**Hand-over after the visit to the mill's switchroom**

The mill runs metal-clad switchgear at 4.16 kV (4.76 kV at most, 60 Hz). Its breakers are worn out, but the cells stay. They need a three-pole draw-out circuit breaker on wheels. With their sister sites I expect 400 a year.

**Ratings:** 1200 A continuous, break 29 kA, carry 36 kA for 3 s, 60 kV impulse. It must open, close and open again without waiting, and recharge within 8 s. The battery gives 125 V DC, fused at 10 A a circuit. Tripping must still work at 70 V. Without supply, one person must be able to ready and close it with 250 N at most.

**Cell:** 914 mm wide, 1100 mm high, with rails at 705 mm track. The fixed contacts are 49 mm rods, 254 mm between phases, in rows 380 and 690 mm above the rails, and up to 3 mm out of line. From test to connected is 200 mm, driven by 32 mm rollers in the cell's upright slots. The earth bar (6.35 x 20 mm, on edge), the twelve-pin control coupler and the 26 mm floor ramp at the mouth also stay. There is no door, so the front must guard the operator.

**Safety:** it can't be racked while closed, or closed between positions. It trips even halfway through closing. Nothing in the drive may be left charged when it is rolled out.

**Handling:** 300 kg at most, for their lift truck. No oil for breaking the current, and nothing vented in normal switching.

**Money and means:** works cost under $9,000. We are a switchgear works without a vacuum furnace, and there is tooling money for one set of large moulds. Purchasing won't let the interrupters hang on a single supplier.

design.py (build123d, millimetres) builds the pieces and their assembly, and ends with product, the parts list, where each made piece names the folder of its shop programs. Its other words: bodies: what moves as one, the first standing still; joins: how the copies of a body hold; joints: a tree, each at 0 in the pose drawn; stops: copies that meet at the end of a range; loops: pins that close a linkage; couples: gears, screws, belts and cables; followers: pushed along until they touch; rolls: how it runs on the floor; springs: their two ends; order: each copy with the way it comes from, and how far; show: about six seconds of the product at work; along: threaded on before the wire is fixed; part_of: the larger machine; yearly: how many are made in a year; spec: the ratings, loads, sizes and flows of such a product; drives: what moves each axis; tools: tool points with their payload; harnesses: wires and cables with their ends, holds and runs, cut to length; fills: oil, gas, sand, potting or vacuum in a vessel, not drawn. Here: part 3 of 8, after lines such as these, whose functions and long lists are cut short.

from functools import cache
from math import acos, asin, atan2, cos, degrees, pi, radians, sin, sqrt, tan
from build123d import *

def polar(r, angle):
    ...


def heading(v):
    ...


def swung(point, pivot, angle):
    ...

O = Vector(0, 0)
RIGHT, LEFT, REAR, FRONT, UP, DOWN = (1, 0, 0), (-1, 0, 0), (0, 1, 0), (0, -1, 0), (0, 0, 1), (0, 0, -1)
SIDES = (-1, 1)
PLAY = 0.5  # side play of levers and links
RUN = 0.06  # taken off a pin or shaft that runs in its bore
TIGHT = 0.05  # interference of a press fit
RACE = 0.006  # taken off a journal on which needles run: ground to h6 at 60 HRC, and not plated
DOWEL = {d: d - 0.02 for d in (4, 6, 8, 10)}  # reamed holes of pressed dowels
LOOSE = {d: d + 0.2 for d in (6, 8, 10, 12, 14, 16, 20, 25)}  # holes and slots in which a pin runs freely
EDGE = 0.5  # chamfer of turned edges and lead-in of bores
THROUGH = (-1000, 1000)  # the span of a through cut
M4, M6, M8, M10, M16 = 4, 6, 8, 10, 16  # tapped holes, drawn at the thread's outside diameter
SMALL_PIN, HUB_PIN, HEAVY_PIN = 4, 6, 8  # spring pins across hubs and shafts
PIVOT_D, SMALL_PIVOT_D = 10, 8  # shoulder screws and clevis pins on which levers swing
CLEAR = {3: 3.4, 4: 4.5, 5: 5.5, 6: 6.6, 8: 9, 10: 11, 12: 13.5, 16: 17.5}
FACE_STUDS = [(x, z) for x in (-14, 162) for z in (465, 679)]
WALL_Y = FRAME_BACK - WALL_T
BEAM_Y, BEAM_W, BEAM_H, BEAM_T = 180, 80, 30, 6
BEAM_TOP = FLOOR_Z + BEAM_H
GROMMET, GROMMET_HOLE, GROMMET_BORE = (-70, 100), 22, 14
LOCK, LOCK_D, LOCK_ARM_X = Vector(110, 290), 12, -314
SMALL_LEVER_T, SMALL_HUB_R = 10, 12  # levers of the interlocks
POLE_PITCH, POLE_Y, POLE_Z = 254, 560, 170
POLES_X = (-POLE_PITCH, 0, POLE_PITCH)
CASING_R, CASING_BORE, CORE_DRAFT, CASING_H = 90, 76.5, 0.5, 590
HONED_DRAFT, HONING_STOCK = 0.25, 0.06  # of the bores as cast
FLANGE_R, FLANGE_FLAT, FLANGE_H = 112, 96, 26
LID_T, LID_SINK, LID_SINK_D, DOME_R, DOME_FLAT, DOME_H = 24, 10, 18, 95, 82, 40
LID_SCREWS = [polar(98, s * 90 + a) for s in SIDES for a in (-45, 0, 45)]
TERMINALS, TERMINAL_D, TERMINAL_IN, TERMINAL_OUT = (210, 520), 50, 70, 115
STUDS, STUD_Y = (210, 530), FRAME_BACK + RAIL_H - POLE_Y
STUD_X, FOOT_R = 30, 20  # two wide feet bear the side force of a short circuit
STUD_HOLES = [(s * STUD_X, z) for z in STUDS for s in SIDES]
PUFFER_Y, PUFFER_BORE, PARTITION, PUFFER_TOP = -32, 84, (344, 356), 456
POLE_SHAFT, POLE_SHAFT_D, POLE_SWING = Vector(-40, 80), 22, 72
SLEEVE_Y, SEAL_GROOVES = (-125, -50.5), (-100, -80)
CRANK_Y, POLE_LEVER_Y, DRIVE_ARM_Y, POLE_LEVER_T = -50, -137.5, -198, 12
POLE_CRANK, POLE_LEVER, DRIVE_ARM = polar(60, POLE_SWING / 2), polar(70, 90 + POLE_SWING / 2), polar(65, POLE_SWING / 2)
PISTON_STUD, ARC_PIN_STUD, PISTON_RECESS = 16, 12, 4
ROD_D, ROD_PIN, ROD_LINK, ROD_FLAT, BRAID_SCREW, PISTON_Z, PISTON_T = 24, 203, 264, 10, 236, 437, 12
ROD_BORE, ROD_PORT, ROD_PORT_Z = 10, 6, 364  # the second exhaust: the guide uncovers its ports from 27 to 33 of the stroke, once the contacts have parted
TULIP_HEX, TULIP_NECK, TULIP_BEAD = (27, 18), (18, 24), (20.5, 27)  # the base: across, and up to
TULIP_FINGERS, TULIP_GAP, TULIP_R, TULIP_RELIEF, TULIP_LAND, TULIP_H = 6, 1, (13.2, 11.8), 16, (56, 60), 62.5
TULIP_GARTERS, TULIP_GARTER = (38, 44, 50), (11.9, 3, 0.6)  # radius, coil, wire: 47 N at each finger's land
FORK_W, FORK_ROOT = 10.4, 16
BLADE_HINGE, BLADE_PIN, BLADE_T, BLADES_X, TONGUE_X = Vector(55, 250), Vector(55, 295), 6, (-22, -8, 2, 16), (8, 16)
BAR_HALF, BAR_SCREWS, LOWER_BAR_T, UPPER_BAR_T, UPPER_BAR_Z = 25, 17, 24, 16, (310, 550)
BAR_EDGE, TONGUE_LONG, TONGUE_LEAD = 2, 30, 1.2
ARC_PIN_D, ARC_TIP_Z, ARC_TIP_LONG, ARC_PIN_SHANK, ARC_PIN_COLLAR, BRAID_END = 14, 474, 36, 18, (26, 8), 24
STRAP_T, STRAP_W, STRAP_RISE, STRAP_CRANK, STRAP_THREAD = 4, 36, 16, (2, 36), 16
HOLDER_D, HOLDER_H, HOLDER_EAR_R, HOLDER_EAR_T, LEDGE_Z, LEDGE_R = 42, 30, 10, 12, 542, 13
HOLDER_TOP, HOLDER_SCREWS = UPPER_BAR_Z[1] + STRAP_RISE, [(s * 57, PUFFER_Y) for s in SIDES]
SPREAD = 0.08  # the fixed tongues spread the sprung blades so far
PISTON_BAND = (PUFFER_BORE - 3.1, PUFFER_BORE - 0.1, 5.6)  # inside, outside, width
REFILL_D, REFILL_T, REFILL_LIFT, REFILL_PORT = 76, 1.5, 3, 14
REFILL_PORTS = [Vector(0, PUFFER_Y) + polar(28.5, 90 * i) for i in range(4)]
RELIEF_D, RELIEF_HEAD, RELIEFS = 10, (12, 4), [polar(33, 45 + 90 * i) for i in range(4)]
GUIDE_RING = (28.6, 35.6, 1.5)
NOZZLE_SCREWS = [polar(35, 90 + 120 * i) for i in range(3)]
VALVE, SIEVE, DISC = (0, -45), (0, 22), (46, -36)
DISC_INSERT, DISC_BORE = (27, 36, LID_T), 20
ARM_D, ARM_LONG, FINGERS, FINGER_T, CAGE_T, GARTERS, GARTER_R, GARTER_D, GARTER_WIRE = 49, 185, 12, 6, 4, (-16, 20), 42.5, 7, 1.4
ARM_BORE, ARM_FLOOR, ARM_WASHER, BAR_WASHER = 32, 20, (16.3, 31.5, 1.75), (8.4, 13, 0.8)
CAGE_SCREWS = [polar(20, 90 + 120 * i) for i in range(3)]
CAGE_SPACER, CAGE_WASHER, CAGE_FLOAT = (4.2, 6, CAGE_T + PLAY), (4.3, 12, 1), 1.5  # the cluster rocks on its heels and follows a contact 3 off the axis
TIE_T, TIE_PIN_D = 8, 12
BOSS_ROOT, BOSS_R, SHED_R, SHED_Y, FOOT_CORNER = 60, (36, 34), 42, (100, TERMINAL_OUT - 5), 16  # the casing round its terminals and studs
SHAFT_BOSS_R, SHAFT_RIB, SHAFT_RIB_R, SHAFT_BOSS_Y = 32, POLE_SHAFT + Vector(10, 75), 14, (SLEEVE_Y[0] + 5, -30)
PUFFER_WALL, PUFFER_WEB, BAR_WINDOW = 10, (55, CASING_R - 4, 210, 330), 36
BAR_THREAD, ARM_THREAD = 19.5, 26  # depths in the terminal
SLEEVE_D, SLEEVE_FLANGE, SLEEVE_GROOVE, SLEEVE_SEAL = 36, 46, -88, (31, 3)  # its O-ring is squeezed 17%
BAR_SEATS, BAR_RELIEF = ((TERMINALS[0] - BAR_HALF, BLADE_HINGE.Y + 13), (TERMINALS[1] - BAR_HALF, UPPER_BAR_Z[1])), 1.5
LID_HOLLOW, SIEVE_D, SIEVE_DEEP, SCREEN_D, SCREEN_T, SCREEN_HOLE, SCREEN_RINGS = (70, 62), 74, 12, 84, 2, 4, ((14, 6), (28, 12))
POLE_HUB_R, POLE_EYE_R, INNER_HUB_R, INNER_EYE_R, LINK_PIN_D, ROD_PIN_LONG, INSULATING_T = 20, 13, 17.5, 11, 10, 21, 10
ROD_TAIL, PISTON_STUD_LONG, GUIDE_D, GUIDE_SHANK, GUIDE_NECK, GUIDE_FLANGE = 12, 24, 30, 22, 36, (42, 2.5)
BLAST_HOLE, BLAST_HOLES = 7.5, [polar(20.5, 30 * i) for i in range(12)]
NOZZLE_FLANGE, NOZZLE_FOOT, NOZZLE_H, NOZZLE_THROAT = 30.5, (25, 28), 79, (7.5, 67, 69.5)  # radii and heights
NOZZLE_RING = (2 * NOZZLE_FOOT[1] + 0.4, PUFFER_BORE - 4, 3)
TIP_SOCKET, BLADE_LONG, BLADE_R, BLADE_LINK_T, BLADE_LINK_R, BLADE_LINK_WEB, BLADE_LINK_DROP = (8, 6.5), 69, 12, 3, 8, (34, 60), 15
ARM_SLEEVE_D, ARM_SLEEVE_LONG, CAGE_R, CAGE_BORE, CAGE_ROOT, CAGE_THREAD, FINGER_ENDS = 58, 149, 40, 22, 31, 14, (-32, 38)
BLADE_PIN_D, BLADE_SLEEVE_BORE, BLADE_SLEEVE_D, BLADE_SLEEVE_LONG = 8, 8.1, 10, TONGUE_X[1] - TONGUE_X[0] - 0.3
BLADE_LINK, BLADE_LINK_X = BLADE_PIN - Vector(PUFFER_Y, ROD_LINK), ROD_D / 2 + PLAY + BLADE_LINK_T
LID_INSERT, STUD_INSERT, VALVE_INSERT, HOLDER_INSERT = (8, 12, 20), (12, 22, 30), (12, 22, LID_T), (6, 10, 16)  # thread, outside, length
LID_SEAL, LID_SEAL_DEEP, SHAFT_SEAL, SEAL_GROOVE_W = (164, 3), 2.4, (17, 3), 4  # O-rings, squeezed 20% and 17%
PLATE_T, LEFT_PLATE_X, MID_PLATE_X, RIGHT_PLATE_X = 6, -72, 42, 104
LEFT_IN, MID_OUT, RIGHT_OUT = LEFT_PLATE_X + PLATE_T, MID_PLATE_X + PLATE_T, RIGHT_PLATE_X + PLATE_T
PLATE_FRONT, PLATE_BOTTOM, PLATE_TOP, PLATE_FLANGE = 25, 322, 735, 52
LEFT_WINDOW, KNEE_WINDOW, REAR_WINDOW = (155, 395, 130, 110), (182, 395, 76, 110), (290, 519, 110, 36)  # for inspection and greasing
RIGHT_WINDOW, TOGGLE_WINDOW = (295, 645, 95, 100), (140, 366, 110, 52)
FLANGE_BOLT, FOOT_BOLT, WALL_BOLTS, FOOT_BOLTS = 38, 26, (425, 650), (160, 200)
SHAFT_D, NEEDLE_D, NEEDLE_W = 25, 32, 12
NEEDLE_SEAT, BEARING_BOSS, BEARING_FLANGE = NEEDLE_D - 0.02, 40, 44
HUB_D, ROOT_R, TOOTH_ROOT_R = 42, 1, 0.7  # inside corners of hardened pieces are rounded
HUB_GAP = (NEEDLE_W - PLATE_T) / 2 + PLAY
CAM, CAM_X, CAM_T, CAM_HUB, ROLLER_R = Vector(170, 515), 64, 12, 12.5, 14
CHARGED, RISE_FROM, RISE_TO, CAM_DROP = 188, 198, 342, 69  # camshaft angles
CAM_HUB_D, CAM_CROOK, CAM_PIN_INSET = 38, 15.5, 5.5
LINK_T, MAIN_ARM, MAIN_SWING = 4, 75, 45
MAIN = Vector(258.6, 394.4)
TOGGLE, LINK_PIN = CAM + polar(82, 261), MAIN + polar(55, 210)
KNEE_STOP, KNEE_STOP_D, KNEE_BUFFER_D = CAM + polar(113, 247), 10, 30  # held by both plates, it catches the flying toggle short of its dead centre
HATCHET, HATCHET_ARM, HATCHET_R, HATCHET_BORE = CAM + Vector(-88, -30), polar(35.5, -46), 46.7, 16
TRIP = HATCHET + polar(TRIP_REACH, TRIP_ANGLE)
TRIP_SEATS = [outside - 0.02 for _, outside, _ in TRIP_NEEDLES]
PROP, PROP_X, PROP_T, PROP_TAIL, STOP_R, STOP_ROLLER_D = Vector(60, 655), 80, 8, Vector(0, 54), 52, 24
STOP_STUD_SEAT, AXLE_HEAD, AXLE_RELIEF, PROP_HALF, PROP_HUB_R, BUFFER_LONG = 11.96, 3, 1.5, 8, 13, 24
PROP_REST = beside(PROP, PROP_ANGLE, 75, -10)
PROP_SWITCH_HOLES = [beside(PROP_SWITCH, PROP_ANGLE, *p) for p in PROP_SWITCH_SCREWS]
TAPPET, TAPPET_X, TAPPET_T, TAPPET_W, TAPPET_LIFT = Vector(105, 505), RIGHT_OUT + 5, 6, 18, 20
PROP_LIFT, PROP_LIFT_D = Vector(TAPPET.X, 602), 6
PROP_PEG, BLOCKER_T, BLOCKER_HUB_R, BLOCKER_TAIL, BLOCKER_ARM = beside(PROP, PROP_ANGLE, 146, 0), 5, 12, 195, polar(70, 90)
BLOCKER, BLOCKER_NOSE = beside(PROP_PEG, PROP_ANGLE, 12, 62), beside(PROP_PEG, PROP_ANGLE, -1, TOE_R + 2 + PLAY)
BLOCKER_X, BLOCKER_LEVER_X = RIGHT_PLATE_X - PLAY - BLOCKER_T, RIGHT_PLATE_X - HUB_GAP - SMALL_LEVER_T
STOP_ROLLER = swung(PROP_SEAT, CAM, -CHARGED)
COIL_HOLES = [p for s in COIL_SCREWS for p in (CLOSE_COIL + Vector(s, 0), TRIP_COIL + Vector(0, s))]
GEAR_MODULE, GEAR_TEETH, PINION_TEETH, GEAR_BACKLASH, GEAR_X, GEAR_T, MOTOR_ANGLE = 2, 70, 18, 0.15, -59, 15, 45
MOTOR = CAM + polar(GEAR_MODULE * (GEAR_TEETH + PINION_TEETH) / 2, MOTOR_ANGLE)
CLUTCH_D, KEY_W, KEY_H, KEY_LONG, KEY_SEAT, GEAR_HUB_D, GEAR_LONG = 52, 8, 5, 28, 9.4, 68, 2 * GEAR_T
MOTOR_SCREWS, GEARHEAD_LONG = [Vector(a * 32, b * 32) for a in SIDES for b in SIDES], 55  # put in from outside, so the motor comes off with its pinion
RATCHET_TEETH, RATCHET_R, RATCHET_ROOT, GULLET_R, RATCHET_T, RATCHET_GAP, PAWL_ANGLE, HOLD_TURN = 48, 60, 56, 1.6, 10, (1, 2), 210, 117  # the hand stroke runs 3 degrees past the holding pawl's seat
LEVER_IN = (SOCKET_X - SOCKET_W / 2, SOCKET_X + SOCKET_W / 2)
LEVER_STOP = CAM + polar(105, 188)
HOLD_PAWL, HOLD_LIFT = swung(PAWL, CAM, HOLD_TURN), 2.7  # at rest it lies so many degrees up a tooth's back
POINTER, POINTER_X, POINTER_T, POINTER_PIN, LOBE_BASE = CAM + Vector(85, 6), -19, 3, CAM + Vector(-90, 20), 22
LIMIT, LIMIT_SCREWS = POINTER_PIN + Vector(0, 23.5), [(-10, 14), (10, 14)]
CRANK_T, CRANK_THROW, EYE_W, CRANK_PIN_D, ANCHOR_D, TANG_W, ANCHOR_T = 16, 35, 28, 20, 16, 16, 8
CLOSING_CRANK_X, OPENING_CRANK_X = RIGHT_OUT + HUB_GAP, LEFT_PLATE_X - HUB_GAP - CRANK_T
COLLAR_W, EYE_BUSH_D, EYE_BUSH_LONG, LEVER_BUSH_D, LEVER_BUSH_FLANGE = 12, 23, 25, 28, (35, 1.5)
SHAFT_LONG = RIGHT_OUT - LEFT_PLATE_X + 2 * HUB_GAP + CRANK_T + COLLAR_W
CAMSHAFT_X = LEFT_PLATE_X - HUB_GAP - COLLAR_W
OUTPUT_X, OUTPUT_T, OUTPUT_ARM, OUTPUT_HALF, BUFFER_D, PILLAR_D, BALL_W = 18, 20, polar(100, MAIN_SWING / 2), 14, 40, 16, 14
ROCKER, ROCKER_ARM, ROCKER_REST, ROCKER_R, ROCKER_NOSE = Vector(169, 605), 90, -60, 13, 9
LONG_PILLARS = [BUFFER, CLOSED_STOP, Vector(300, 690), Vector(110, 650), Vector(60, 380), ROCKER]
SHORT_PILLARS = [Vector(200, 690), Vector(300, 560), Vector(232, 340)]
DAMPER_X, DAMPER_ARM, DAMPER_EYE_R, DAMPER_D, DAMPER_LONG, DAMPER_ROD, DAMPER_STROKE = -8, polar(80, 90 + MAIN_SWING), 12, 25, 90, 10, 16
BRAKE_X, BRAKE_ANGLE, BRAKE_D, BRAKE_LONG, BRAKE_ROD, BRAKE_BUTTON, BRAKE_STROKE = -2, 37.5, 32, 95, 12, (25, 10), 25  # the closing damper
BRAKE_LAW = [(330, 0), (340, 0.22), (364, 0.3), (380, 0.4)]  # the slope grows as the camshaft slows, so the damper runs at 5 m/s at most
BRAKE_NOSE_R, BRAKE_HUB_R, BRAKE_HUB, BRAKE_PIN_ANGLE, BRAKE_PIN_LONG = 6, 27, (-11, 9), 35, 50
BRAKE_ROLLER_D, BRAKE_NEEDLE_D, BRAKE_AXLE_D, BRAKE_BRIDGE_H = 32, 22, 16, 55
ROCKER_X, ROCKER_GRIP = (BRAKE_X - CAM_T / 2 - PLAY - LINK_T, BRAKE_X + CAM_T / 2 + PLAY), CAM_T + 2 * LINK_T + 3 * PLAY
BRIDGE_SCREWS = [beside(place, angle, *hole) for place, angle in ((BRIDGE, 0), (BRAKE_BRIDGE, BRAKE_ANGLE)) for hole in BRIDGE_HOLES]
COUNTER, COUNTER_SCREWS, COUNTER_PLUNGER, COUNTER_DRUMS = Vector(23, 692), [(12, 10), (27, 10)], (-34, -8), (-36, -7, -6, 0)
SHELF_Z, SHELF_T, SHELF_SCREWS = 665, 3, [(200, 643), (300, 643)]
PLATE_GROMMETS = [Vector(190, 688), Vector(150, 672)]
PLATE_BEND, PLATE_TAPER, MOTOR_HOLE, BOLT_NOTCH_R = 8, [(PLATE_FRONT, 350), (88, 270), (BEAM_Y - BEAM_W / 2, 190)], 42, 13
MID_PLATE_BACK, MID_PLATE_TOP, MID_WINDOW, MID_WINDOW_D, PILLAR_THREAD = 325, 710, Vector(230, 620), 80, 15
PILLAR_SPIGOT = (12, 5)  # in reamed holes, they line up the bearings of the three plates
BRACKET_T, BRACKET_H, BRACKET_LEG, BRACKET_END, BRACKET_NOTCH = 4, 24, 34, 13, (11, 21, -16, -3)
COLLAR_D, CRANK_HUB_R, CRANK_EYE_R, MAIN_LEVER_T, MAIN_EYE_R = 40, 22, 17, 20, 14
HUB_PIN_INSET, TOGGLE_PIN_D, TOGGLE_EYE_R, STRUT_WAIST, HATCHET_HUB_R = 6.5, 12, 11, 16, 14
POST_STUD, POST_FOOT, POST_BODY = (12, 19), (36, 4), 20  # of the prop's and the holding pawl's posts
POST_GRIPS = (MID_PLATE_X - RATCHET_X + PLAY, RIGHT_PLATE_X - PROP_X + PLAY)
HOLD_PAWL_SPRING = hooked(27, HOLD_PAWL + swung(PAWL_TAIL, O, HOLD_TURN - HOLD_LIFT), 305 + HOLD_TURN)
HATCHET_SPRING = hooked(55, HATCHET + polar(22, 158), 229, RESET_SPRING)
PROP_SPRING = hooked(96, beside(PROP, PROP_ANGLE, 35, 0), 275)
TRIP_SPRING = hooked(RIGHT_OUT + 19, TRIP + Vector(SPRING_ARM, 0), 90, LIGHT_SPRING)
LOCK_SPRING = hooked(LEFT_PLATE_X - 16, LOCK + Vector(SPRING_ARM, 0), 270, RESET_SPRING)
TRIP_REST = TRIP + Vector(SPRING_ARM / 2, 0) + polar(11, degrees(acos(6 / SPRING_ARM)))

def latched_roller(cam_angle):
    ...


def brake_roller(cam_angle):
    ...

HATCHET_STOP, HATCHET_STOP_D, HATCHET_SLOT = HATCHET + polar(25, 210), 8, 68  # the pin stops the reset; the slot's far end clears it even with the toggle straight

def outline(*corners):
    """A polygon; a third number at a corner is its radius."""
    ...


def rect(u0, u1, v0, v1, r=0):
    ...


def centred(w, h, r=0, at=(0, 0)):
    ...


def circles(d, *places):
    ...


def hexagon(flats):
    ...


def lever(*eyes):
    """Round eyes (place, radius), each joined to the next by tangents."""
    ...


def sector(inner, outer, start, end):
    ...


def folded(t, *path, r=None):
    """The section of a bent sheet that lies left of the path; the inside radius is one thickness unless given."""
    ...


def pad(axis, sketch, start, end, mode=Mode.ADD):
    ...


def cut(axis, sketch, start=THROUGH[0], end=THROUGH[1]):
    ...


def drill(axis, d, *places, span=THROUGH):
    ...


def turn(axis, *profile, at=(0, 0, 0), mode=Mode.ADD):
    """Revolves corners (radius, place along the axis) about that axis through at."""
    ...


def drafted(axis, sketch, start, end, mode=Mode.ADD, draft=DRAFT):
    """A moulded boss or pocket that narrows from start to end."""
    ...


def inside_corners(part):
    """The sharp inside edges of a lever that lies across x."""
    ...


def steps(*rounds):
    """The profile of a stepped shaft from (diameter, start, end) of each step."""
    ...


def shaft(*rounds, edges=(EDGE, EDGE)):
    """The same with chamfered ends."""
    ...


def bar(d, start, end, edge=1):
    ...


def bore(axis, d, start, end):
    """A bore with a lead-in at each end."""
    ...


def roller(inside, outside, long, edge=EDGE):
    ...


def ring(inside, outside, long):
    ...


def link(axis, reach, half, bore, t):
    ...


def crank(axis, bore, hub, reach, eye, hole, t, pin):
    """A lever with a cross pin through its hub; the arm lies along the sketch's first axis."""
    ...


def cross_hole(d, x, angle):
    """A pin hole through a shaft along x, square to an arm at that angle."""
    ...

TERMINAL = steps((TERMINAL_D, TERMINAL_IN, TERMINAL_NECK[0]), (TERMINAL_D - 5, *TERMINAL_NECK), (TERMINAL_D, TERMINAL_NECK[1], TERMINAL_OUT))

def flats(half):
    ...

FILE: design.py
def pole_casting():
    r, h, slope = CASING_R, CASING_H, tan(radians(CORE_DRAFT))
    ledge, seat, taper = LEDGE_R + (LEDGE_Z - PARTITION[1]) * slope, SLEEVE_D / 2 - HONING_STOCK, (SLEEVE_Y[1] - SHAFT_BOSS_Y[0]) * tan(radians(HONED_DRAFT))
    with BuildPart() as cores:
        for end, z, (outer, inner) in zip((0, h), PARTITION, (BAR_SEATS[0], BAR_SEATS[1][::-1])):
            turn("z", (0, z), (CASING_BORE, z, 2), (CASING_BORE + abs(end - z) * slope, end), (0, end))
            cut("x", outline((TERMINAL_IN + abs(end - outer) * slope, end), (TERMINAL_IN, outer), (TERMINAL_IN, inner), (TERMINAL_IN - abs(z - inner) * slope, z), (r, z), (r, end)))
    with BuildPart() as part:
        turn("z", (0, 0), (FLANGE_R, 0), (FLANGE_R, FLANGE_H, 3), (r, FLANGE_H + 4, 6), (r, h - FLANGE_H - 4, 6), (FLANGE_R, h - FLANGE_H, 3), (FLANGE_R, h), (0, h))
        flats(FLANGE_FLAT)
        for z in TERMINALS:
            turn("y", (0, BOSS_ROOT), (BOSS_R[0], BOSS_ROOT), (BOSS_R[1], SHED_Y[0]), *[(SHED_R, y, 2) for y in SHED_Y], (0, SHED_Y[1]), at=(0, 0, z))
        for z in STUDS:
            drafted("y", centred(2 * (STUD_X + FOOT_R), 2 * FOOT_R, FOOT_CORNER, (0, z)), -BOSS_ROOT, STUD_Y)
        pad("y", lever((POLE_SHAFT, SHAFT_BOSS_R), (SHAFT_RIB, SHAFT_RIB_R)), *SHAFT_BOSS_Y)
        add(cores.part, mode=Mode.SUBTRACT)
        drafted("z", circles(PUFFER_BORE + 2 * PUFFER_WALL, (0, PUFFER_Y)), PARTITION[1], PUFFER_TOP, draft=CORE_DRAFT)
        drafted("z", sector(*PUFFER_WEB), PARTITION[1], PUFFER_TOP, draft=CORE_DRAFT)
        for screw in HOLDER_SCREWS:
            drafted("z", lever((screw, ledge), (polar(r - ledge - 4, heading(Vector(screw))), ledge + 2)), PARTITION[1], LEDGE_Z, draft=CORE_DRAFT)
        drill("z", HOLDER_INSERT[1], *HOLDER_SCREWS, span=(LEDGE_Z - HOLDER_INSERT[2], LEDGE_Z))
        drafted("z", circles(PUFFER_BORE - 2 * HONING_STOCK, (0, PUFFER_Y)), PUFFER_TOP, PARTITION[1], Mode.SUBTRACT, HONED_DRAFT)
        drafted("z", circles(GUIDE_D - 2 * HONING_STOCK, (0, PUFFER_Y)), PARTITION[1], PARTITION[0], Mode.SUBTRACT, CORE_DRAFT)
        drill("z", REFILL_PORT, *REFILL_PORTS, span=PARTITION)
        drill("z", RELIEF_D + 0.1, *[Vector(0, PUFFER_Y) + p for p in RELIEFS], span=PARTITION)
        cut("z", rect(-BAR_HALF - 2, BAR_HALF + 2, BAR_WINDOW, TERMINAL_IN - (BAR_SEATS[1][0] - PARTITION[1]) * slope, 2), PARTITION[0] - 3, PARTITION[1] + 3)
        for z in TERMINALS:
            turn("y", *TERMINAL, at=(0, 0, z), mode=Mode.SUBTRACT)
        turn("y", (0, SHAFT_BOSS_Y[0]), (seat + 1, SHAFT_BOSS_Y[0]), (seat, SHAFT_BOSS_Y[0] + 3), (seat - taper, SLEEVE_Y[1]), (0, SLEEVE_Y[1]),
             at=(POLE_SHAFT.X, 0, POLE_SHAFT.Y), mode=Mode.SUBTRACT)
        drill("y", STUD_INSERT[1], *STUD_HOLES, span=(STUD_Y, STUD_Y + STUD_INSERT[2]))
        drill("z", LID_INSERT[1], *LID_SCREWS, span=(0, LID_INSERT[2]))
        drill("z", LID_INSERT[1], *LID_SCREWS, span=(h - LID_INSERT[2], h))
    return part.part


def make_pole_casing():  # the puffer and the seats of rod guide and shaft sleeve are honed after casting
    with BuildPart() as part:
        add(pole_casting())
        drill("z", PUFFER_BORE, (0, PUFFER_Y), span=(PARTITION[1], PUFFER_TOP))
        drill("z", GUIDE_D, (0, PUFFER_Y), span=PARTITION)
        drill("y", SLEEVE_D, POLE_SHAFT, span=(SHAFT_BOSS_Y[0], SLEEVE_Y[1]))
    return part.part


def lid_features():
    """The flats, the O-ring groove and the sunk screw holes of a lid whose joint face is z = 0."""
    r = LID_SEAL[0] / 2 + LID_SEAL[1]
    turn("z", (r - SEAL_GROOVE_W, 0), (r, 0), (r, LID_SEAL_DEEP), (r - SEAL_GROOVE_W, LID_SEAL_DEEP), mode=Mode.SUBTRACT)
    flats(FLANGE_FLAT)
    drill("z", CLEAR[8], *LID_SCREWS)
    drill("z", LID_SINK_D, *LID_SCREWS, span=(LID_T - LID_SINK, DOME_H))


def make_top_lid():
    with BuildSketch() as dome:
        Circle(DOME_R)
        Rectangle(2 * DOME_FLAT, 2 * FLANGE_R, mode=Mode.INTERSECT)
        fillet(dome.vertices(), 30)
    with BuildPart() as part:
        turn("z", (0, 0), (FLANGE_R, 0), (FLANGE_R, LID_T, 3), (0, LID_T))
        drafted("z", dome.sketch, LID_T, DOME_H, draft=5)
        fillet(part.faces().sort_by(Axis.Z)[-1].edges(), 6)
        turn("z", (0, 0), (LID_HOLLOW[0], 0), (LID_HOLLOW[1], LID_T, 8), (0, LID_T), mode=Mode.SUBTRACT)
        lid_features()
    return part.part


def make_bottom_lid():
    with BuildPart() as part:
        turn("z", (0, 0), (FLANGE_R, 0), (FLANGE_R, LID_T, 3), (0, LID_T))
        lid_features()
        drill("z", SCREEN_D, SIEVE, span=(0, SCREEN_T))
        drill("z", SIEVE_D, SIEVE, span=(0, SIEVE_DEEP))
        drill("z", VALVE_INSERT[1], VALVE)
        drill("z", DISC_INSERT[1], DISC)
    return part.part


def make_sieve_screen():
    with BuildPart() as part:
        pad("z", circles(SCREEN_D - 0.4), 0, SCREEN_T)
        drill("z", SCREEN_HOLE, *[polar(r, 360 * i / n) for r, n in SCREEN_RINGS for i in range(n)])
    return part.part


def make_terminal():
    with BuildPart() as part:
        turn("y", *TERMINAL)
        drill("y", M8, (-BAR_SCREWS, 0), (BAR_SCREWS, 0), span=(TERMINAL_IN, TERMINAL_IN + BAR_THREAD))
        drill("y", M16, span=(TERMINAL_OUT - ARM_THREAD, TERMINAL_OUT))
    return part.part


def make_shaft_sleeve():  # bearing and seal bore of the pole shaft, bonded into the finished casing from outside
    shank, near, far = SLEEVE_D - 0.1, SLEEVE_GROOVE - SEAL_GROOVE_W / 2, SLEEVE_GROOVE + SEAL_GROOVE_W / 2
    with BuildPart() as part:
        turn("y", *shaft((SLEEVE_FLANGE, SLEEVE_Y[0], SHAFT_BOSS_Y[0]), (shank, SHAFT_BOSS_Y[0], near), (SLEEVE_SEAL[0], near, far), (shank, far, SLEEVE_Y[1])))
        bore = POLE_SHAFT_D / 2
        turn("y", (0, SLEEVE_Y[0]), (bore + 1, SLEEVE_Y[0]), (bore, SLEEVE_Y[0] + 3), (bore, SLEEVE_Y[1]), (0, SLEEVE_Y[1]), mode=Mode.SUBTRACT)
    return part.part


def pole_shaft(front, levers):
    with BuildPart() as part:
        turn("y", *bar(POLE_SHAFT_D - RUN, front, CRANK_Y + POLE_LEVER_T))
        for y in SEAL_GROOVES:
            near, far = y - SEAL_GROOVE_W / 2, y + SEAL_GROOVE_W / 2
            turn("y", (SHAFT_SEAL[0] / 2, near), (POLE_SHAFT_D, near), (POLE_SHAFT_D, far), (SHAFT_SEAL[0] / 2, far), mode=Mode.SUBTRACT)
        drill("z", HUB_PIN, *[(0, y + POLE_LEVER_T / 2) for y in levers])
        drill("x", HUB_PIN, (POLE_LEVER_Y + POLE_LEVER_T / 2, 0))
    return part.part


def make_outer_pole_shaft():
    return pole_shaft(POLE_LEVER_Y - 20, [CRANK_Y])


def make_middle_pole_shaft():
    return pole_shaft(DRIVE_ARM_Y - 3, [CRANK_Y, DRIVE_ARM_Y])


def make_pole_crank():
    return crank("y", POLE_SHAFT_D, INNER_HUB_R, POLE_CRANK.length, INNER_EYE_R, SHOULDER[LINK_PIN_D][0], POLE_LEVER_T, HUB_PIN)


def make_pole_lever():
    return crank("y", POLE_SHAFT_D, POLE_HUB_R, POLE_LEVER.length, POLE_EYE_R, TIE_PIN_D, POLE_LEVER_T, HUB_PIN)


def make_drive_arm():
    return crank("y", POLE_SHAFT_D, POLE_HUB_R, DRIVE_ARM.length, POLE_EYE_R, M10, POLE_LEVER_T, HUB_PIN)


def make_tie_bar():
    with BuildPart() as part:
        pad("y", lever(((-POLE_PITCH, 0), POLE_EYE_R), ((POLE_PITCH, 0), POLE_EYE_R)), -TIE_T, 0)
        drill("y", TIE_PIN_D, *[(x, 0) for x in POLES_X])
    return part.part


def make_insulating_link():  # sealed with epoxy, since arced SF6 etches bare glass
    return link("y", Vector(0, ROD_PIN) - POLE_SHAFT - POLE_CRANK, INNER_EYE_R, LINK_PIN_D + 0.1, INSULATING_T)

def make_contact_rod():
    with BuildPart() as part:
        turn("z", *shaft((ROD_D - RUN, -ROD_TAIL, PISTON_Z - ROD_PIN), (PISTON_STUD, PISTON_Z - ROD_PIN, PISTON_Z - ROD_PIN + PISTON_STUD_LONG), edges=(1, 1.3)))
        cut("x", rect(-FORK_W / 2, FORK_W / 2, -2 * ROD_TAIL, FORK_ROOT))
        cut("x", rect(ROD_FLAT, ROD_D, -ROD_TAIL, BRAID_SCREW + BRAID_END / 2 - ROD_PIN))
        drill("y", LINK_PIN_D)
        drill("y", M6, (0, BRAID_SCREW - ROD_PIN))
        drill("x", BLADE_PIN_D, (0, ROD_LINK - ROD_PIN))
        drill("z", ROD_BORE, span=(ROD_PORT_Z - ROD_BORE / 2 - ROD_PIN, PISTON_Z))
        drill("x", ROD_PORT, (0, ROD_PORT_Z - ROD_PIN))
    return part.part


def make_rod_pin():
    with BuildPart() as part:
        turn("z", *bar(LINK_PIN_D + TIGHT, 0, ROD_PIN_LONG, EDGE))
    return part.part


def make_rod_guide():  # its neck centres the refill valve, and its flange stops it
    neck = REFILL_T + REFILL_LIFT
    with BuildPart() as part:
        turn("z", *shaft((GUIDE_D + TIGHT, -GUIDE_SHANK, 0), (GUIDE_NECK, 0, neck), (GUIDE_FLANGE[0], neck, neck + GUIDE_FLANGE[1])))
        cut("z", circles(GUIDE_RING[1]) - circles(GUIDE_RING[0]), PARTITION[0] - PARTITION[1], PARTITION[0] - PARTITION[1] - GUIDE_RING[2] - 0.1)
        bore("z", ROD_D + 0.1, -GUIDE_SHANK, neck + GUIDE_FLANGE[1])
    return part.part


def make_refill_valve():  # a plate over the partition's ports: it lets gas into the puffer as the breaker closes, and shuts as it opens
    with BuildPart() as part:
        add(ring(GUIDE_NECK + 2 * PLAY, REFILL_D, REFILL_T))
        for place in RELIEFS:
            cut("z", lever(*[(place * f, RELIEF_HEAD[0] / 2 + PLAY) for f in (1, 1.5)]))
    return part.part


def make_piston():
    with BuildPart() as part:
        turn("z", *bar(PUFFER_BORE - 1, 0, PISTON_T))
        cut("z", circles(PUFFER_BORE) - circles(PISTON_BAND[0]), (PISTON_T - PISTON_BAND[2]) / 2, (PISTON_T + PISTON_BAND[2]) / 2)
        drill("z", 2 * NOZZLE_FLANGE + 0.2, span=(PISTON_T - PISTON_RECESS, PISTON_T))
        drill("z", PISTON_STUD + 0.1)
        drill("z", BLAST_HOLE, *BLAST_HOLES)
        drill("z", M4, *NOZZLE_SCREWS)
    return part.part


def make_tulip_base():  # the piston's nut: a box spanner passes over the fingers
    (flats, nut_h), (neck, neck_h), (bead, high) = TULIP_HEX, TULIP_NECK, TULIP_BEAD
    with BuildPart() as part:
        pad("z", hexagon(flats), 0, nut_h)
        turn("z", *steps((neck, nut_h, neck_h), (bead, neck_h, high)))
        drill("z", PISTON_STUD - PITCH[PISTON_STUD])
        drill("z", PISTON_STUD, span=(0, nut_h))
    return part.part


def make_tulip_finger():  # six hook under the base's bead; they follow the pin, or their own burn-off, by 1 until they butt
    (heel, back), (garter, coil_d, _) = TULIP_R, TULIP_GARTER
    land, relief, neck, notch = ARC_PIN_D / 2, TULIP_RELIEF / 2, TULIP_NECK[0] / 2, TULIP_BEAD[0] / 2 + PLAY
    foot, hook, over = TULIP_HEX[1], TULIP_NECK[1] - PLAY / 2, TULIP_BEAD[1] + PLAY
    with BuildPart() as part:
        with BuildSketch(Plane.XZ.rotated((0, 0, -90))):
            add(outline((neck, foot), (heel, foot), (heel, over + 3), (back, over + 6), (back, TULIP_H, 2.5), (land + 1.5, TULIP_H), (land, TULIP_LAND[1]), (land, TULIP_LAND[0]),
                        (relief, TULIP_LAND[0] - 3), (relief, over), (notch, over), (notch, hook), (neck, hook)))
            add(circles(coil_d, *[(garter, z) for z in TULIP_GARTERS]), mode=Mode.SUBTRACT)
        revolve(axis=Axis.Z, revolution_arc=180)
        apex = Vector(TULIP_GAP / 2 / sin(pi / TULIP_FINGERS), 0)
        pad("z", outline(apex, *[apex + polar(2 * heel, s * 180 / TULIP_FINGERS) for s in SIDES]), *THROUGH, Mode.INTERSECT)
    return part.part


def make_nozzle():  # its flange is centred and shut in by the piston's recess
    (inside, outside), (throat, start, end), seat = NOZZLE_FOOT, NOZZLE_THROAT, PISTON_RECESS
    with BuildPart() as part:
        turn("z", (inside, 0), (NOZZLE_FLANGE, 0), (NOZZLE_FLANGE, seat), (outside, seat), (outside, 2 * seat), (21, start), (18, NOZZLE_H, 2), (11.5, NOZZLE_H),
             (throat, end), (throat, start), (16.5, TULIP_H + 3))
    return part.part


def make_nozzle_ring():  # screwed metal to metal on the piston's rim
    with BuildPart() as part:
        add(ring(*NOZZLE_RING))
        drill("z", CLEAR[4], *NOZZLE_SCREWS)
    return part.part


def make_arcing_pin():
    foot, under = ARC_TIP_Z + ARC_TIP_LONG - HOLDER_TOP, -HOLDER_H - ARC_PIN_COLLAR[1]
    with BuildPart() as part:
        turn("z", *shaft((TIP_SOCKET[0] - 0.1, foot - TIP_SOCKET[1] + PLAY, foot), (ARC_PIN_D, foot, under), (ARC_PIN_COLLAR[0], under, -HOLDER_H), (ARC_PIN_SHANK, -HOLDER_H, 0),
                         (ARC_PIN_STUD, 0, STRAP_T + 16), edges=(EDGE, 1.2)))
        fillet(part.edges().filter_by_position(Axis.Z, under, under).filter_by(GeomType.CIRCLE).sort_by(SortBy.RADIUS)[-1], 3)
    return part.part


def make_arcing_holder():  # centres the fixed arcing contact over the puffer
    ledge, ears = LEDGE_Z - HOLDER_TOP, [(x, 0) for x, _ in HOLDER_SCREWS]
    with BuildPart() as part:
        turn("z", (0, -HOLDER_H), (HOLDER_D / 2, -HOLDER_H, 4), (HOLDER_D / 2, 0, 2), (0, 0))
        pad("z", lever((ears[0], HOLDER_EAR_R), (O, HOLDER_D / 2 - 3), (ears[1], HOLDER_EAR_R)), ledge, ledge + HOLDER_EAR_T)
        drill("z", ARC_PIN_SHANK + 0.3)
        drill("z", CLEAR[6], *ears)
    return part.part


def make_arcing_tip():
    r, socket, floor = ARC_PIN_D / 2, TIP_SOCKET[0] / 2, ARC_TIP_LONG - TIP_SOCKET[1]
    with BuildPart() as part:
        turn("z", (0, 0), (r, 0, 5), (r, ARC_TIP_LONG), (socket, ARC_TIP_LONG), (socket, floor), (0, floor))
    return part.part


STRAP_SCREWS = [(s * 10, TERMINAL_IN - UPPER_BAR_T / 2) for s in SIDES]


def make_arcing_strap():
    ends = (PUFFER_Y - STRAP_W / 2, TERMINAL_IN - PLAY)
    with BuildPart() as part:
        pad("x", folded(STRAP_T, (ends[0], STRAP_RISE), (STRAP_CRANK[0], STRAP_RISE), (STRAP_CRANK[1], 0), (ends[1], 0)), -STRAP_W / 2, STRAP_W / 2)
        fillet(part.edges().filter_by(Axis.Z), 5)
        drill("z", LOOSE[ARC_PIN_STUD], (0, PUFFER_Y))
        drill("z", CLEAR[6], *STRAP_SCREWS)
    return part.part


def make_upper_bar():  # 725 mm2 where its back clears the drafted wall; its two tongues are the fixed main contact
    foot, top = (z - TERMINALS[1] for z in UPPER_BAR_Z)
    a, b, lead = TONGUE_X[0] - SPREAD / 2, TONGUE_X[1] + SPREAD / 2, TONGUE_LEAD
    with BuildPart() as part:
        pad("z", rect(-BAR_HALF, BAR_HALF, -UPPER_BAR_T, 0, BAR_EDGE), foot, top)
        cut("x", rect(-BAR_RELIEF, 0, foot, -BAR_HALF))
        for x0, x1 in ((-2 * BAR_HALF, -b), (-a, a), (b, 2 * BAR_HALF)):
            cut("y", rect(x0, x1, foot - 10, foot + TONGUE_LONG, 4.5))
            drafted("y", rect(x0 - lead, x1 + lead, foot - 10, foot + TONGUE_LONG + lead, 4.5 + lead), -UPPER_BAR_T, 2 * lead - UPPER_BAR_T, Mode.SUBTRACT, 45)
        drill("y", CLEAR[8], (-BAR_SCREWS, 0), (BAR_SCREWS, 0))
        drill("z", M6, *[(x, y - TERMINAL_IN) for x, y in STRAP_SCREWS], span=(top - STRAP_THREAD, top))
    return part.part


def make_lower_bar():  # its two tongues carry the blades' hinge
    hinge = BLADE_HINGE - Vector(TERMINAL_IN, TERMINALS[0])
    with BuildPart() as part:
        pad("z", rect(-BAR_HALF, BAR_HALF, -LOWER_BAR_T, 0, BAR_EDGE), -BAR_HALF, BAR_HALF)
        for s in SIDES:
            pad("x", outline((0, BAR_HALF), (0, hinge.Y + 13, 4), (-LOWER_BAR_T, hinge.Y + 13, 8), (-LOWER_BAR_T, BAR_HALF)), s * TONGUE_X[0], s * TONGUE_X[1])
        drill("x", BLADE_PIN_D, hinge)
        drill("y", CLEAR[8], (-BAR_SCREWS, 0), (BAR_SCREWS, 0))
        drill("y", M6)
    return part.part


def make_main_blade():  # four in parallel, 576 mm2
    with BuildPart() as part:
        pad("x", lever((O, BLADE_R), ((0, BLADE_LONG), BLADE_R)), 0, BLADE_T)
        drill("x", BLADE_PIN_D, O, BLADE_PIN - BLADE_HINGE)
    return part.part


def make_blade_link():
    eyes, x = [O, (BLADE_LINK.length, 0)], BLADE_LINK_X
    with BuildPart() as part:
        pad("y", folded(BLADE_LINK_T, (-x, 0), (-x, -BLADE_LINK_DROP), (x, -BLADE_LINK_DROP), (x, 0)), *BLADE_LINK_WEB)
        for s in SIDES:
            pad("x", lever(*[(eye, BLADE_LINK_R) for eye in eyes]), s * (x - BLADE_LINK_T), s * x)
        drill("x", BLADE_PIN_D, eyes[0])
        drill("x", BLADE_SLEEVE_D, eyes[1])
    return part.part


def make_blade_sleeve():  # holds an open pair of blades apart for its tongue, and keeps the arcing current out of the link's pivots
    r, seat, lead = BLADE_SLEEVE_BORE / 2, (BLADE_SLEEVE_D + TIGHT) / 2, EDGE / 2
    with BuildPart() as part:
        turn("z", (r, 0), (seat - lead, 0), (seat, lead), (seat, BLADE_SLEEVE_LONG), (r, BLADE_SLEEVE_LONG))
    return part.part


def make_primary_arm():  # 1080 mm2
    with BuildPart() as part:
        turn("z", *bar(ARM_D, 0, ARM_LONG))
        drill("z", CLEAR[16])
        drill("z", ARM_BORE, span=(ARM_FLOOR, ARM_LONG))
        drill("z", M4, *CAGE_SCREWS, span=(ARM_LONG - CAGE_THREAD, ARM_LONG))
    return part.part


def make_arm_sleeve():
    return ring(ARM_D + 0.2, ARM_SLEEVE_D, ARM_SLEEVE_LONG)


def make_cluster_cage():  # floats on three spacers under washers
    with BuildPart() as part:
        with BuildSketch():
            Circle(CAGE_R)
            with PolarLocations(CAGE_R, FINGERS):
                Rectangle(2 * (CAGE_R - CAGE_ROOT), FINGER_T + 0.3, mode=Mode.SUBTRACT)
        extrude(amount=CAGE_T)
        drill("z", CAGE_BORE)
        drill("z", CAGE_SPACER[1] + 2 * CAGE_FLOAT, *CAGE_SCREWS)
    return part.part


def finger_corners():
    """Along the back with its two seats for the garter springs, then past the two contact humps and the notch for the cage."""
    r, back, seat = ARM_D / 2, GARTER_R - 1, GARTER_R - GARTER_D / 2 / cos(radians(45))
    seats = [corner for z in GARTERS for corner in ((back, z - back + seat, 2), (seat, z, GARTER_D / 2), (back, z + back - seat, 2))]
    heel, tip = FINGER_ENDS
    return [(back, heel, 3), *seats, (back, tip, 3), (r + 5, tip, 3), (r - 1, 28, 5), (r - 1, 22, 5), (r + 4, 15, 3),
            (r + 4, CAGE_T + PLAY, 1), (CAGE_ROOT, CAGE_T + PLAY, 0.5), (CAGE_ROOT, -PLAY, 0.5), (r + 4, -PLAY, 1), (r + 4, -12, 3), (r, -18, 5), (r, -26, 5), (r + 4, heel, 3)]


def make_cluster_finger():  # twelve make a tulip for the cell's fixed contact 49
    with BuildPart() as part:
        pad("y", outline(*finger_corners()), -FINGER_T / 2, FINGER_T / 2)
    return part.part


# ---------------------------------------------------------------- spring drive; the plates' datum is the camshaft
def from_cam(*places):
    return [Vector(p) - CAM for p in places]


def side_plate_blank(inward, front_window):
    """A side plate whose outer face is x = 0, with its wall flange and foot bent inward."""
    bend, wall, foot = PLATE_BEND + PLATE_T, WALL_Y - CAM.X, BEAM_TOP - CAM.Y
    leg = (BEAM_Y - BEAM_W / 2, BEAM_Y + BEAM_W / 2)
    corners = [(PLATE_FRONT, PLATE_TOP, 6), *[(*corner, 6) for corner in PLATE_TAPER], (leg[0], BEAM_TOP + bend + 1, 0), (leg[1], BEAM_TOP + bend + 1, 0),
               (leg[1], PLATE_BOTTOM, 6), (WALL_Y - bend - 1, PLATE_BOTTOM, 0), (WALL_Y - bend - 1, PLATE_TOP, 0)]
    pad("x", outline(*[(y - CAM.X, z - CAM.Y, r) for y, z, r in corners]), 0, inward * PLATE_T)
    pad("z", folded(PLATE_T, *[(inward * PLATE_FLANGE, wall), (0, wall), (0, wall - 2 * bend)][::inward], r=PLATE_BEND), PLATE_BOTTOM - CAM.Y, PLATE_TOP - CAM.Y)
    pad("y", folded(PLATE_T, *[(0, foot + 2 * bend), (0, foot), (inward * PLATE_FLANGE, foot)][::inward], r=PLATE_BEND), leg[0] - CAM.X, leg[1] - CAM.X)
    drill("y", CLEAR[8], *[(inward * FLANGE_BOLT, z - CAM.Y) for z in WALL_BOLTS])
    drill("z", CLEAR[8], *[(inward * FOOT_BOLT, y - CAM.X) for y in FOOT_BOLTS])
    drill("x", BEARING_BOSS, *from_cam(CAM, MAIN))
    drill("x", LOOSE[LOCK_D], *from_cam(LOCK))
    for window in (front_window, REAR_WINDOW):
        cut("x", centred(*window[2:], 15, Vector(window[:2]) - CAM))


def make_left_plate():
    with BuildPart() as part:
        side_plate_blank(1, LEFT_WINDOW)
        drill("x", PILLAR_SPIGOT[0], *from_cam(*LONG_PILLARS))
        drill("x", CLEAR[8], *from_cam(*BRIDGE_SCREWS))
        for z in STUDS:  # the way to the middle pole's bolts
            cut("y", lever(*[((x - LEFT_PLATE_X, POLE_Z + z - CAM.Y), BOLT_NOTCH_R) for x in (-STUD_X, 0)]))
        drill("x", MOTOR_HOLE, *from_cam(MOTOR))
        drill("x", GROMMET_HOLE, *from_cam(PLATE_GROMMETS[0]))
        drill("x", M6, *from_cam(*[MOTOR + p for p in MOTOR_SCREWS]))
        drill("x", M6, *from_cam(*SHELF_SCREWS))
        drill("x", M4, *from_cam(*[LIMIT + Vector(p) for p in LIMIT_SCREWS]))
        drill("x", DOWEL[4], *from_cam(LOCK_SPRING[2]))
        drill("x", CLEAR[4], *from_cam(*[COUNTER + Vector(p) for p in COUNTER_SCREWS]))
    return part.part


def make_right_plate():
    with BuildPart() as part:
        side_plate_blank(-1, KNEE_WINDOW)
        drill("x", PILLAR_SPIGOT[0], *from_cam(*SHORT_PILLARS))
        drill("x", TRIP_SEATS[1], *from_cam(TRIP))
        cut("x", centred(*RIGHT_WINDOW[2:], 15, Vector(RIGHT_WINDOW[:2]) - CAM))
        drill("x", M6, *from_cam(TAPPET))
        cut("x", lever(*[(PROP_LIFT + Vector(0, z) - CAM, PROP_LIFT_D / 2 + PLAY) for z in (0, TAPPET_LIFT)]))
        drill("x", HATCHET_BORE, *from_cam(HATCHET))
        drill("x", LOOSE[HATCHET_STOP_D], *from_cam(HATCHET_STOP))
        drill("x", LOOSE[KNEE_STOP_D], *from_cam(KNEE_STOP))
        drill("x", LOOSE[POST_STUD[0]], *from_cam(PROP))
        drill("x", M8, *from_cam(BLOCKER))
        drill("x", CLEAR[4], *from_cam(*COIL_HOLES, *PROP_SWITCH_HOLES))
        drill("x", DOWEL[4], *from_cam(PROP_SPRING[2], PROP_REST, TRIP_SPRING[2], TRIP_REST))
    return part.part


def make_middle_plate():
    with BuildPart() as part:
        pad("x", rect(PLATE_FRONT - CAM.X, MID_PLATE_BACK - CAM.X, PLATE_BOTTOM - CAM.Y, MID_PLATE_TOP - CAM.Y, 6), 0, PLATE_T)
        drill("x", BEARING_BOSS, *from_cam(CAM, MAIN))
        drill("x", MID_WINDOW_D, *from_cam(MID_WINDOW))
        cut("x", centred(*TOGGLE_WINDOW[2:], 15, Vector(TOGGLE_WINDOW[:2]) - CAM))
        drill("x", GROMMET_HOLE, *from_cam(PLATE_GROMMETS[1]))
        drill("x", PILLAR_SPIGOT[0], *from_cam(*LONG_PILLARS, *SHORT_PILLARS))
        drill("x", CLEAR[8], *from_cam(*BRIDGE_SCREWS))
        drill("x", TRIP_SEATS[0], *from_cam(TRIP))
        drill("x", HATCHET_BORE, *from_cam(HATCHET))
        drill("x", LOOSE[POST_STUD[0]], *from_cam(HOLD_PAWL))
        drill("x", M6, *from_cam(POINTER))
        drill("x", DOWEL[8], *from_cam(LEVER_STOP))
        drill("x", DOWEL[HATCHET_STOP_D], *from_cam(HATCHET_STOP))
        drill("x", DOWEL[KNEE_STOP_D], *from_cam(KNEE_STOP))
        drill("x", DOWEL[4], *from_cam(HATCHET_SPRING[2], HOLD_PAWL_SPRING[2]))
    return part.part


def pillar(long):
    d, deep = PILLAR_SPIGOT[0] - RUN / 2, PILLAR_SPIGOT[1]
    with BuildPart() as part:
        turn("x", *shaft((d, -deep, 0), (PILLAR_D, 0, long), (d, long, long + deep)))
        drill("x", M8, span=(-deep, PILLAR_THREAD))
        drill("x", M8, span=(long - PILLAR_THREAD, long + deep))
    return part.part


def make_long_pillar():
    return pillar(MID_PLATE_X - LEFT_IN)


def make_short_pillar():
    return pillar(RIGHT_PLATE_X - MID_OUT)


def latch_post(grip, lever_t):
    root, _, clip = E_CLIPS[PIVOT_D]
    shoulder, behind = grip - lever_t - 2 * PLAY, grip + clip + 0.05
    with BuildPart() as part:
        turn("z", *shaft((POST_STUD[0], -POST_STUD[1], 0), (POST_FOOT[0], 0, POST_FOOT[1]), (POST_BODY, POST_FOOT[1], shoulder), (PIVOT_D - RUN, shoulder, grip),
                         (root, grip, behind), (PIVOT_D - RUN, behind, grip + 3.5), edges=(1.2, EDGE)))
    return part.part


def make_pawl_post():
    return latch_post(POST_GRIPS[0], RATCHET_T)


def make_prop_post():
    return latch_post(POST_GRIPS[1], PROP_T)


def make_bearing_boss():  # backs a drawn cup over its whole width
    flange = (NEEDLE_W - PLATE_T) / 2
    with BuildPart() as part:
        turn("z", *shaft((BEARING_FLANGE, 0, flange), (BEARING_BOSS + TIGHT, flange, NEEDLE_W)))
        bore("z", NEEDLE_SEAT, 0, NEEDLE_W)
    return part.part


def make_face_bracket():
    stud = FACE_STUDS[0][0] - LEFT_IN
    with BuildPart() as part:
        pad("z", folded(BRACKET_T, (0, BRACKET_LEG), (0, 0), (stud + BRACKET_END, 0)), -BRACKET_H / 2, BRACKET_H / 2)
        drill("y", M8, (stud, 0))
        cut("y", rect(*BRACKET_NOTCH, 3))  # clears a rivet of the faceplate
    return part.part


def drive_shaft(start, pins):
    with BuildPart() as part:
        turn("x", *bar(SHAFT_D - RACE, 0, SHAFT_LONG))
        for x, angle, d in pins:
            cross_hole(d, x - start, angle)
    return part.part


# cross pins: place along x, the angle of the arm that they are square to, diameter
CAMSHAFT_PINS = [(CAMSHAFT_X + COLLAR_W / 2, 0, HUB_PIN), (POINTER_X, 90, HUB_PIN), (LEVER_IN[1] - HUB_PIN_INSET, 0, HEAVY_PIN),
                 (CLOSING_CRANK_X + CRANK_T / 2, 90, HEAVY_PIN), (CAM_X - CAM_PIN_INSET, 0, HEAVY_PIN)]
MAIN_PINS = [(RIGHT_OUT + HUB_GAP + COLLAR_W / 2, 0, HUB_PIN),
             (CAM_X + CAM_T / 2, heading(MAIN - LINK_PIN), HEAVY_PIN), (OPENING_CRANK_X + CRANK_T / 2, MAIN_SWING / 2, HEAVY_PIN),
             (BLOCKER_LEVER_X + SMALL_LEVER_T / 2, heading(BLOCKER_ARM), HUB_PIN), (DAMPER_X, heading(DAMPER_ARM), HEAVY_PIN), (OUTPUT_X + OUTPUT_T / 2, MAIN_SWING / 2, HEAVY_PIN)]


def key_outline(x):
    return lever(*[((x + s * (KEY_LONG - KEY_W) / 2, 0), KEY_W / 2) for s in SIDES])


def make_camshaft():
    with BuildPart() as part:
        add(drive_shaft(CAMSHAFT_X, [*CAMSHAFT_PINS, (BRAKE_X, BRAKE_PIN_ANGLE, HEAVY_PIN)]))
        cut("z", key_outline(GEAR_X + GEAR_LONG / 2 - CAMSHAFT_X), KEY_SEAT, SHAFT_D)
        fillet(part.faces().filter_by(Plane.XY).edges(), EDGE)
    return part.part


def make_main_shaft():
    return drive_shaft(OPENING_CRANK_X, MAIN_PINS)


def make_shaft_collar():
    with BuildPart() as part:
        turn("x", *bar(COLLAR_D, 0, COLLAR_W, EDGE))
        bore("x", SHAFT_D, 0, COLLAR_W)
        drill("z", HUB_PIN, (COLLAR_W / 2, 0))
    return part.part


def cam_flank(roller_at, cam_angle, reach):
    """On the cam at rest, the place so far from the roller's middle toward where it touches at that angle of the camshaft."""
    before, here, after = (swung(roller_at(a), CAM, -a) - CAM for a in (cam_angle - 0.01, cam_angle, cam_angle + 0.01))
    return here + polar(reach, heading(after - before) - 90)


def make_closing_cam():
    flank = [cam_flank(latched_roller, a, ROLLER_R) for a in (CHARGED, *range(RISE_FROM - 6, RISE_TO + 1, 3))]
    dwell, hub, crook = flank[-1].length, CAM_HUB_D / 2, cam_flank(latched_roller, CHARGED, ROLLER_R - CAM_CROOK)
    drop = polar(dwell, CAM_DROP)
    foot = crook + polar(CAM_CROOK, heading(drop - crook) + degrees(acos(CAM_CROOK / (drop - crook).length)))
    with BuildPart() as part:
        with BuildSketch(Plane.YZ):
            with BuildLine():
                Spline(*flank)
                ThreePointArc(flank[-1], polar(dwell, 180), drop)
                Line(drop, foot)
                TangentArc(foot, flank[0], tangent=foot - drop)
            make_face()
        extrude(amount=CAM_T, dir=RIGHT)
        turn("x", (0, -CAM_HUB), (hub, -CAM_HUB), (hub, 0, ROOT_R), (hub + 1.3, 0), (hub + 1.3, 1), (0, 1))
        drill("x", SHAFT_D)
        drill("x", STOP_STUD_SEAT, STOP_ROLLER - CAM)
        drill("z", HEAVY_PIN, (-CAM_PIN_INSET, 0))
    return part.part

def make_brake_cam():  # round the spring's dead centre it hands what the camshaft has left to the closing damper
    start, end = BRAKE_LAW[0][0], BRAKE_LAW[-1][0]
    flank = [cam_flank(brake_roller, a, BRAKE_ROLLER_D / 2) for a in range(start, end + 1, 2)]
    base, nose = flank[0].length, cam_flank(brake_roller, end, BRAKE_ROLLER_D / 2 + BRAKE_NOSE_R)
    back = heading(nose) - degrees(acos((base - BRAKE_NOSE_R) / nose.length))
    with BuildPart() as part:
        with BuildSketch(Plane.YZ):
            with BuildLine():
                Spline(*flank)
                ThreePointArc(flank[-1], nose + polar(BRAKE_NOSE_R, heading(nose)), nose + polar(BRAKE_NOSE_R, back))
                Line(nose + polar(BRAKE_NOSE_R, back), polar(base, back))
                ThreePointArc(polar(base, back), polar(base, 180), flank[0])
            make_face()
        extrude(amount=CAM_T / 2, both=True)
        for s, end in zip(SIDES, BRAKE_HUB):
            turn("x", (0, 0), (0, end), (BRAKE_HUB_R, end), (BRAKE_HUB_R, s * CAM_T / 2, ROOT_R), (BRAKE_HUB_R + 1.3, s * CAM_T / 2), (BRAKE_HUB_R + 1.3, 0))
        drill("x", SHAFT_D)
        cross_hole(HEAVY_PIN, 0, BRAKE_PIN_ANGLE)
    return part.part


def make_brake_rocker():  # two of them carry the roller, and their noses push the damper
    with BuildPart() as part:
        pad("x", lever((O, ROCKER_R), ((ROCKER_ARM, 0), ROCKER_R), ((ROCKER_ARM, ROCKER_NOSE), ROCKER_R)), 0, LINK_T)
        fillet(inside_corners(part), LINK_T)
        drill("x", LOOSE[PILLAR_D])
        drill("x", BRAKE_AXLE_D + RUN / 2, (ROCKER_ARM, 0))
    return part.part


def make_brake_roller():
    return roller(BRAKE_NEEDLE_D - 0.02, BRAKE_ROLLER_D - RUN, CAM_T)


def make_brake_bridge():
    return bridge(BRAKE_X, BRAKE_D, BRAKE_BRIDGE_H)


def roller_axle(d, grip):  # the head lies under z = 0, the clip's groove begins at the grip
    groove, _, t = E_CLIPS[d]
    with BuildPart() as part:
        turn("z", *shaft((d + 4, -AXLE_HEAD, 0), (d - 2 * EDGE, 0, AXLE_RELIEF), (d - RACE, AXLE_RELIEF, grip), (groove, grip, grip + t + 0.05), (d - RACE, grip + t + 0.05, grip + 3.5)))
    return part.part


def make_brake_axle():
    return roller_axle(BRAKE_AXLE_D, ROCKER_GRIP)


def make_toggle_axle():
    return roller_axle(TOGGLE_PIN_D, TOGGLE_GRIP)


def make_stop_roller_pivot():  # pressed into the cam
    with BuildPart() as part:
        turn("z", *shaft((TOGGLE_PIN_D + 4, -AXLE_HEAD, 0), (TOGGLE_PIN_D - 2 * EDGE, 0, AXLE_RELIEF), (TOGGLE_PIN_D - RACE, AXLE_RELIEF, 2 * (CAM_T + PLAY))))
    return part.part
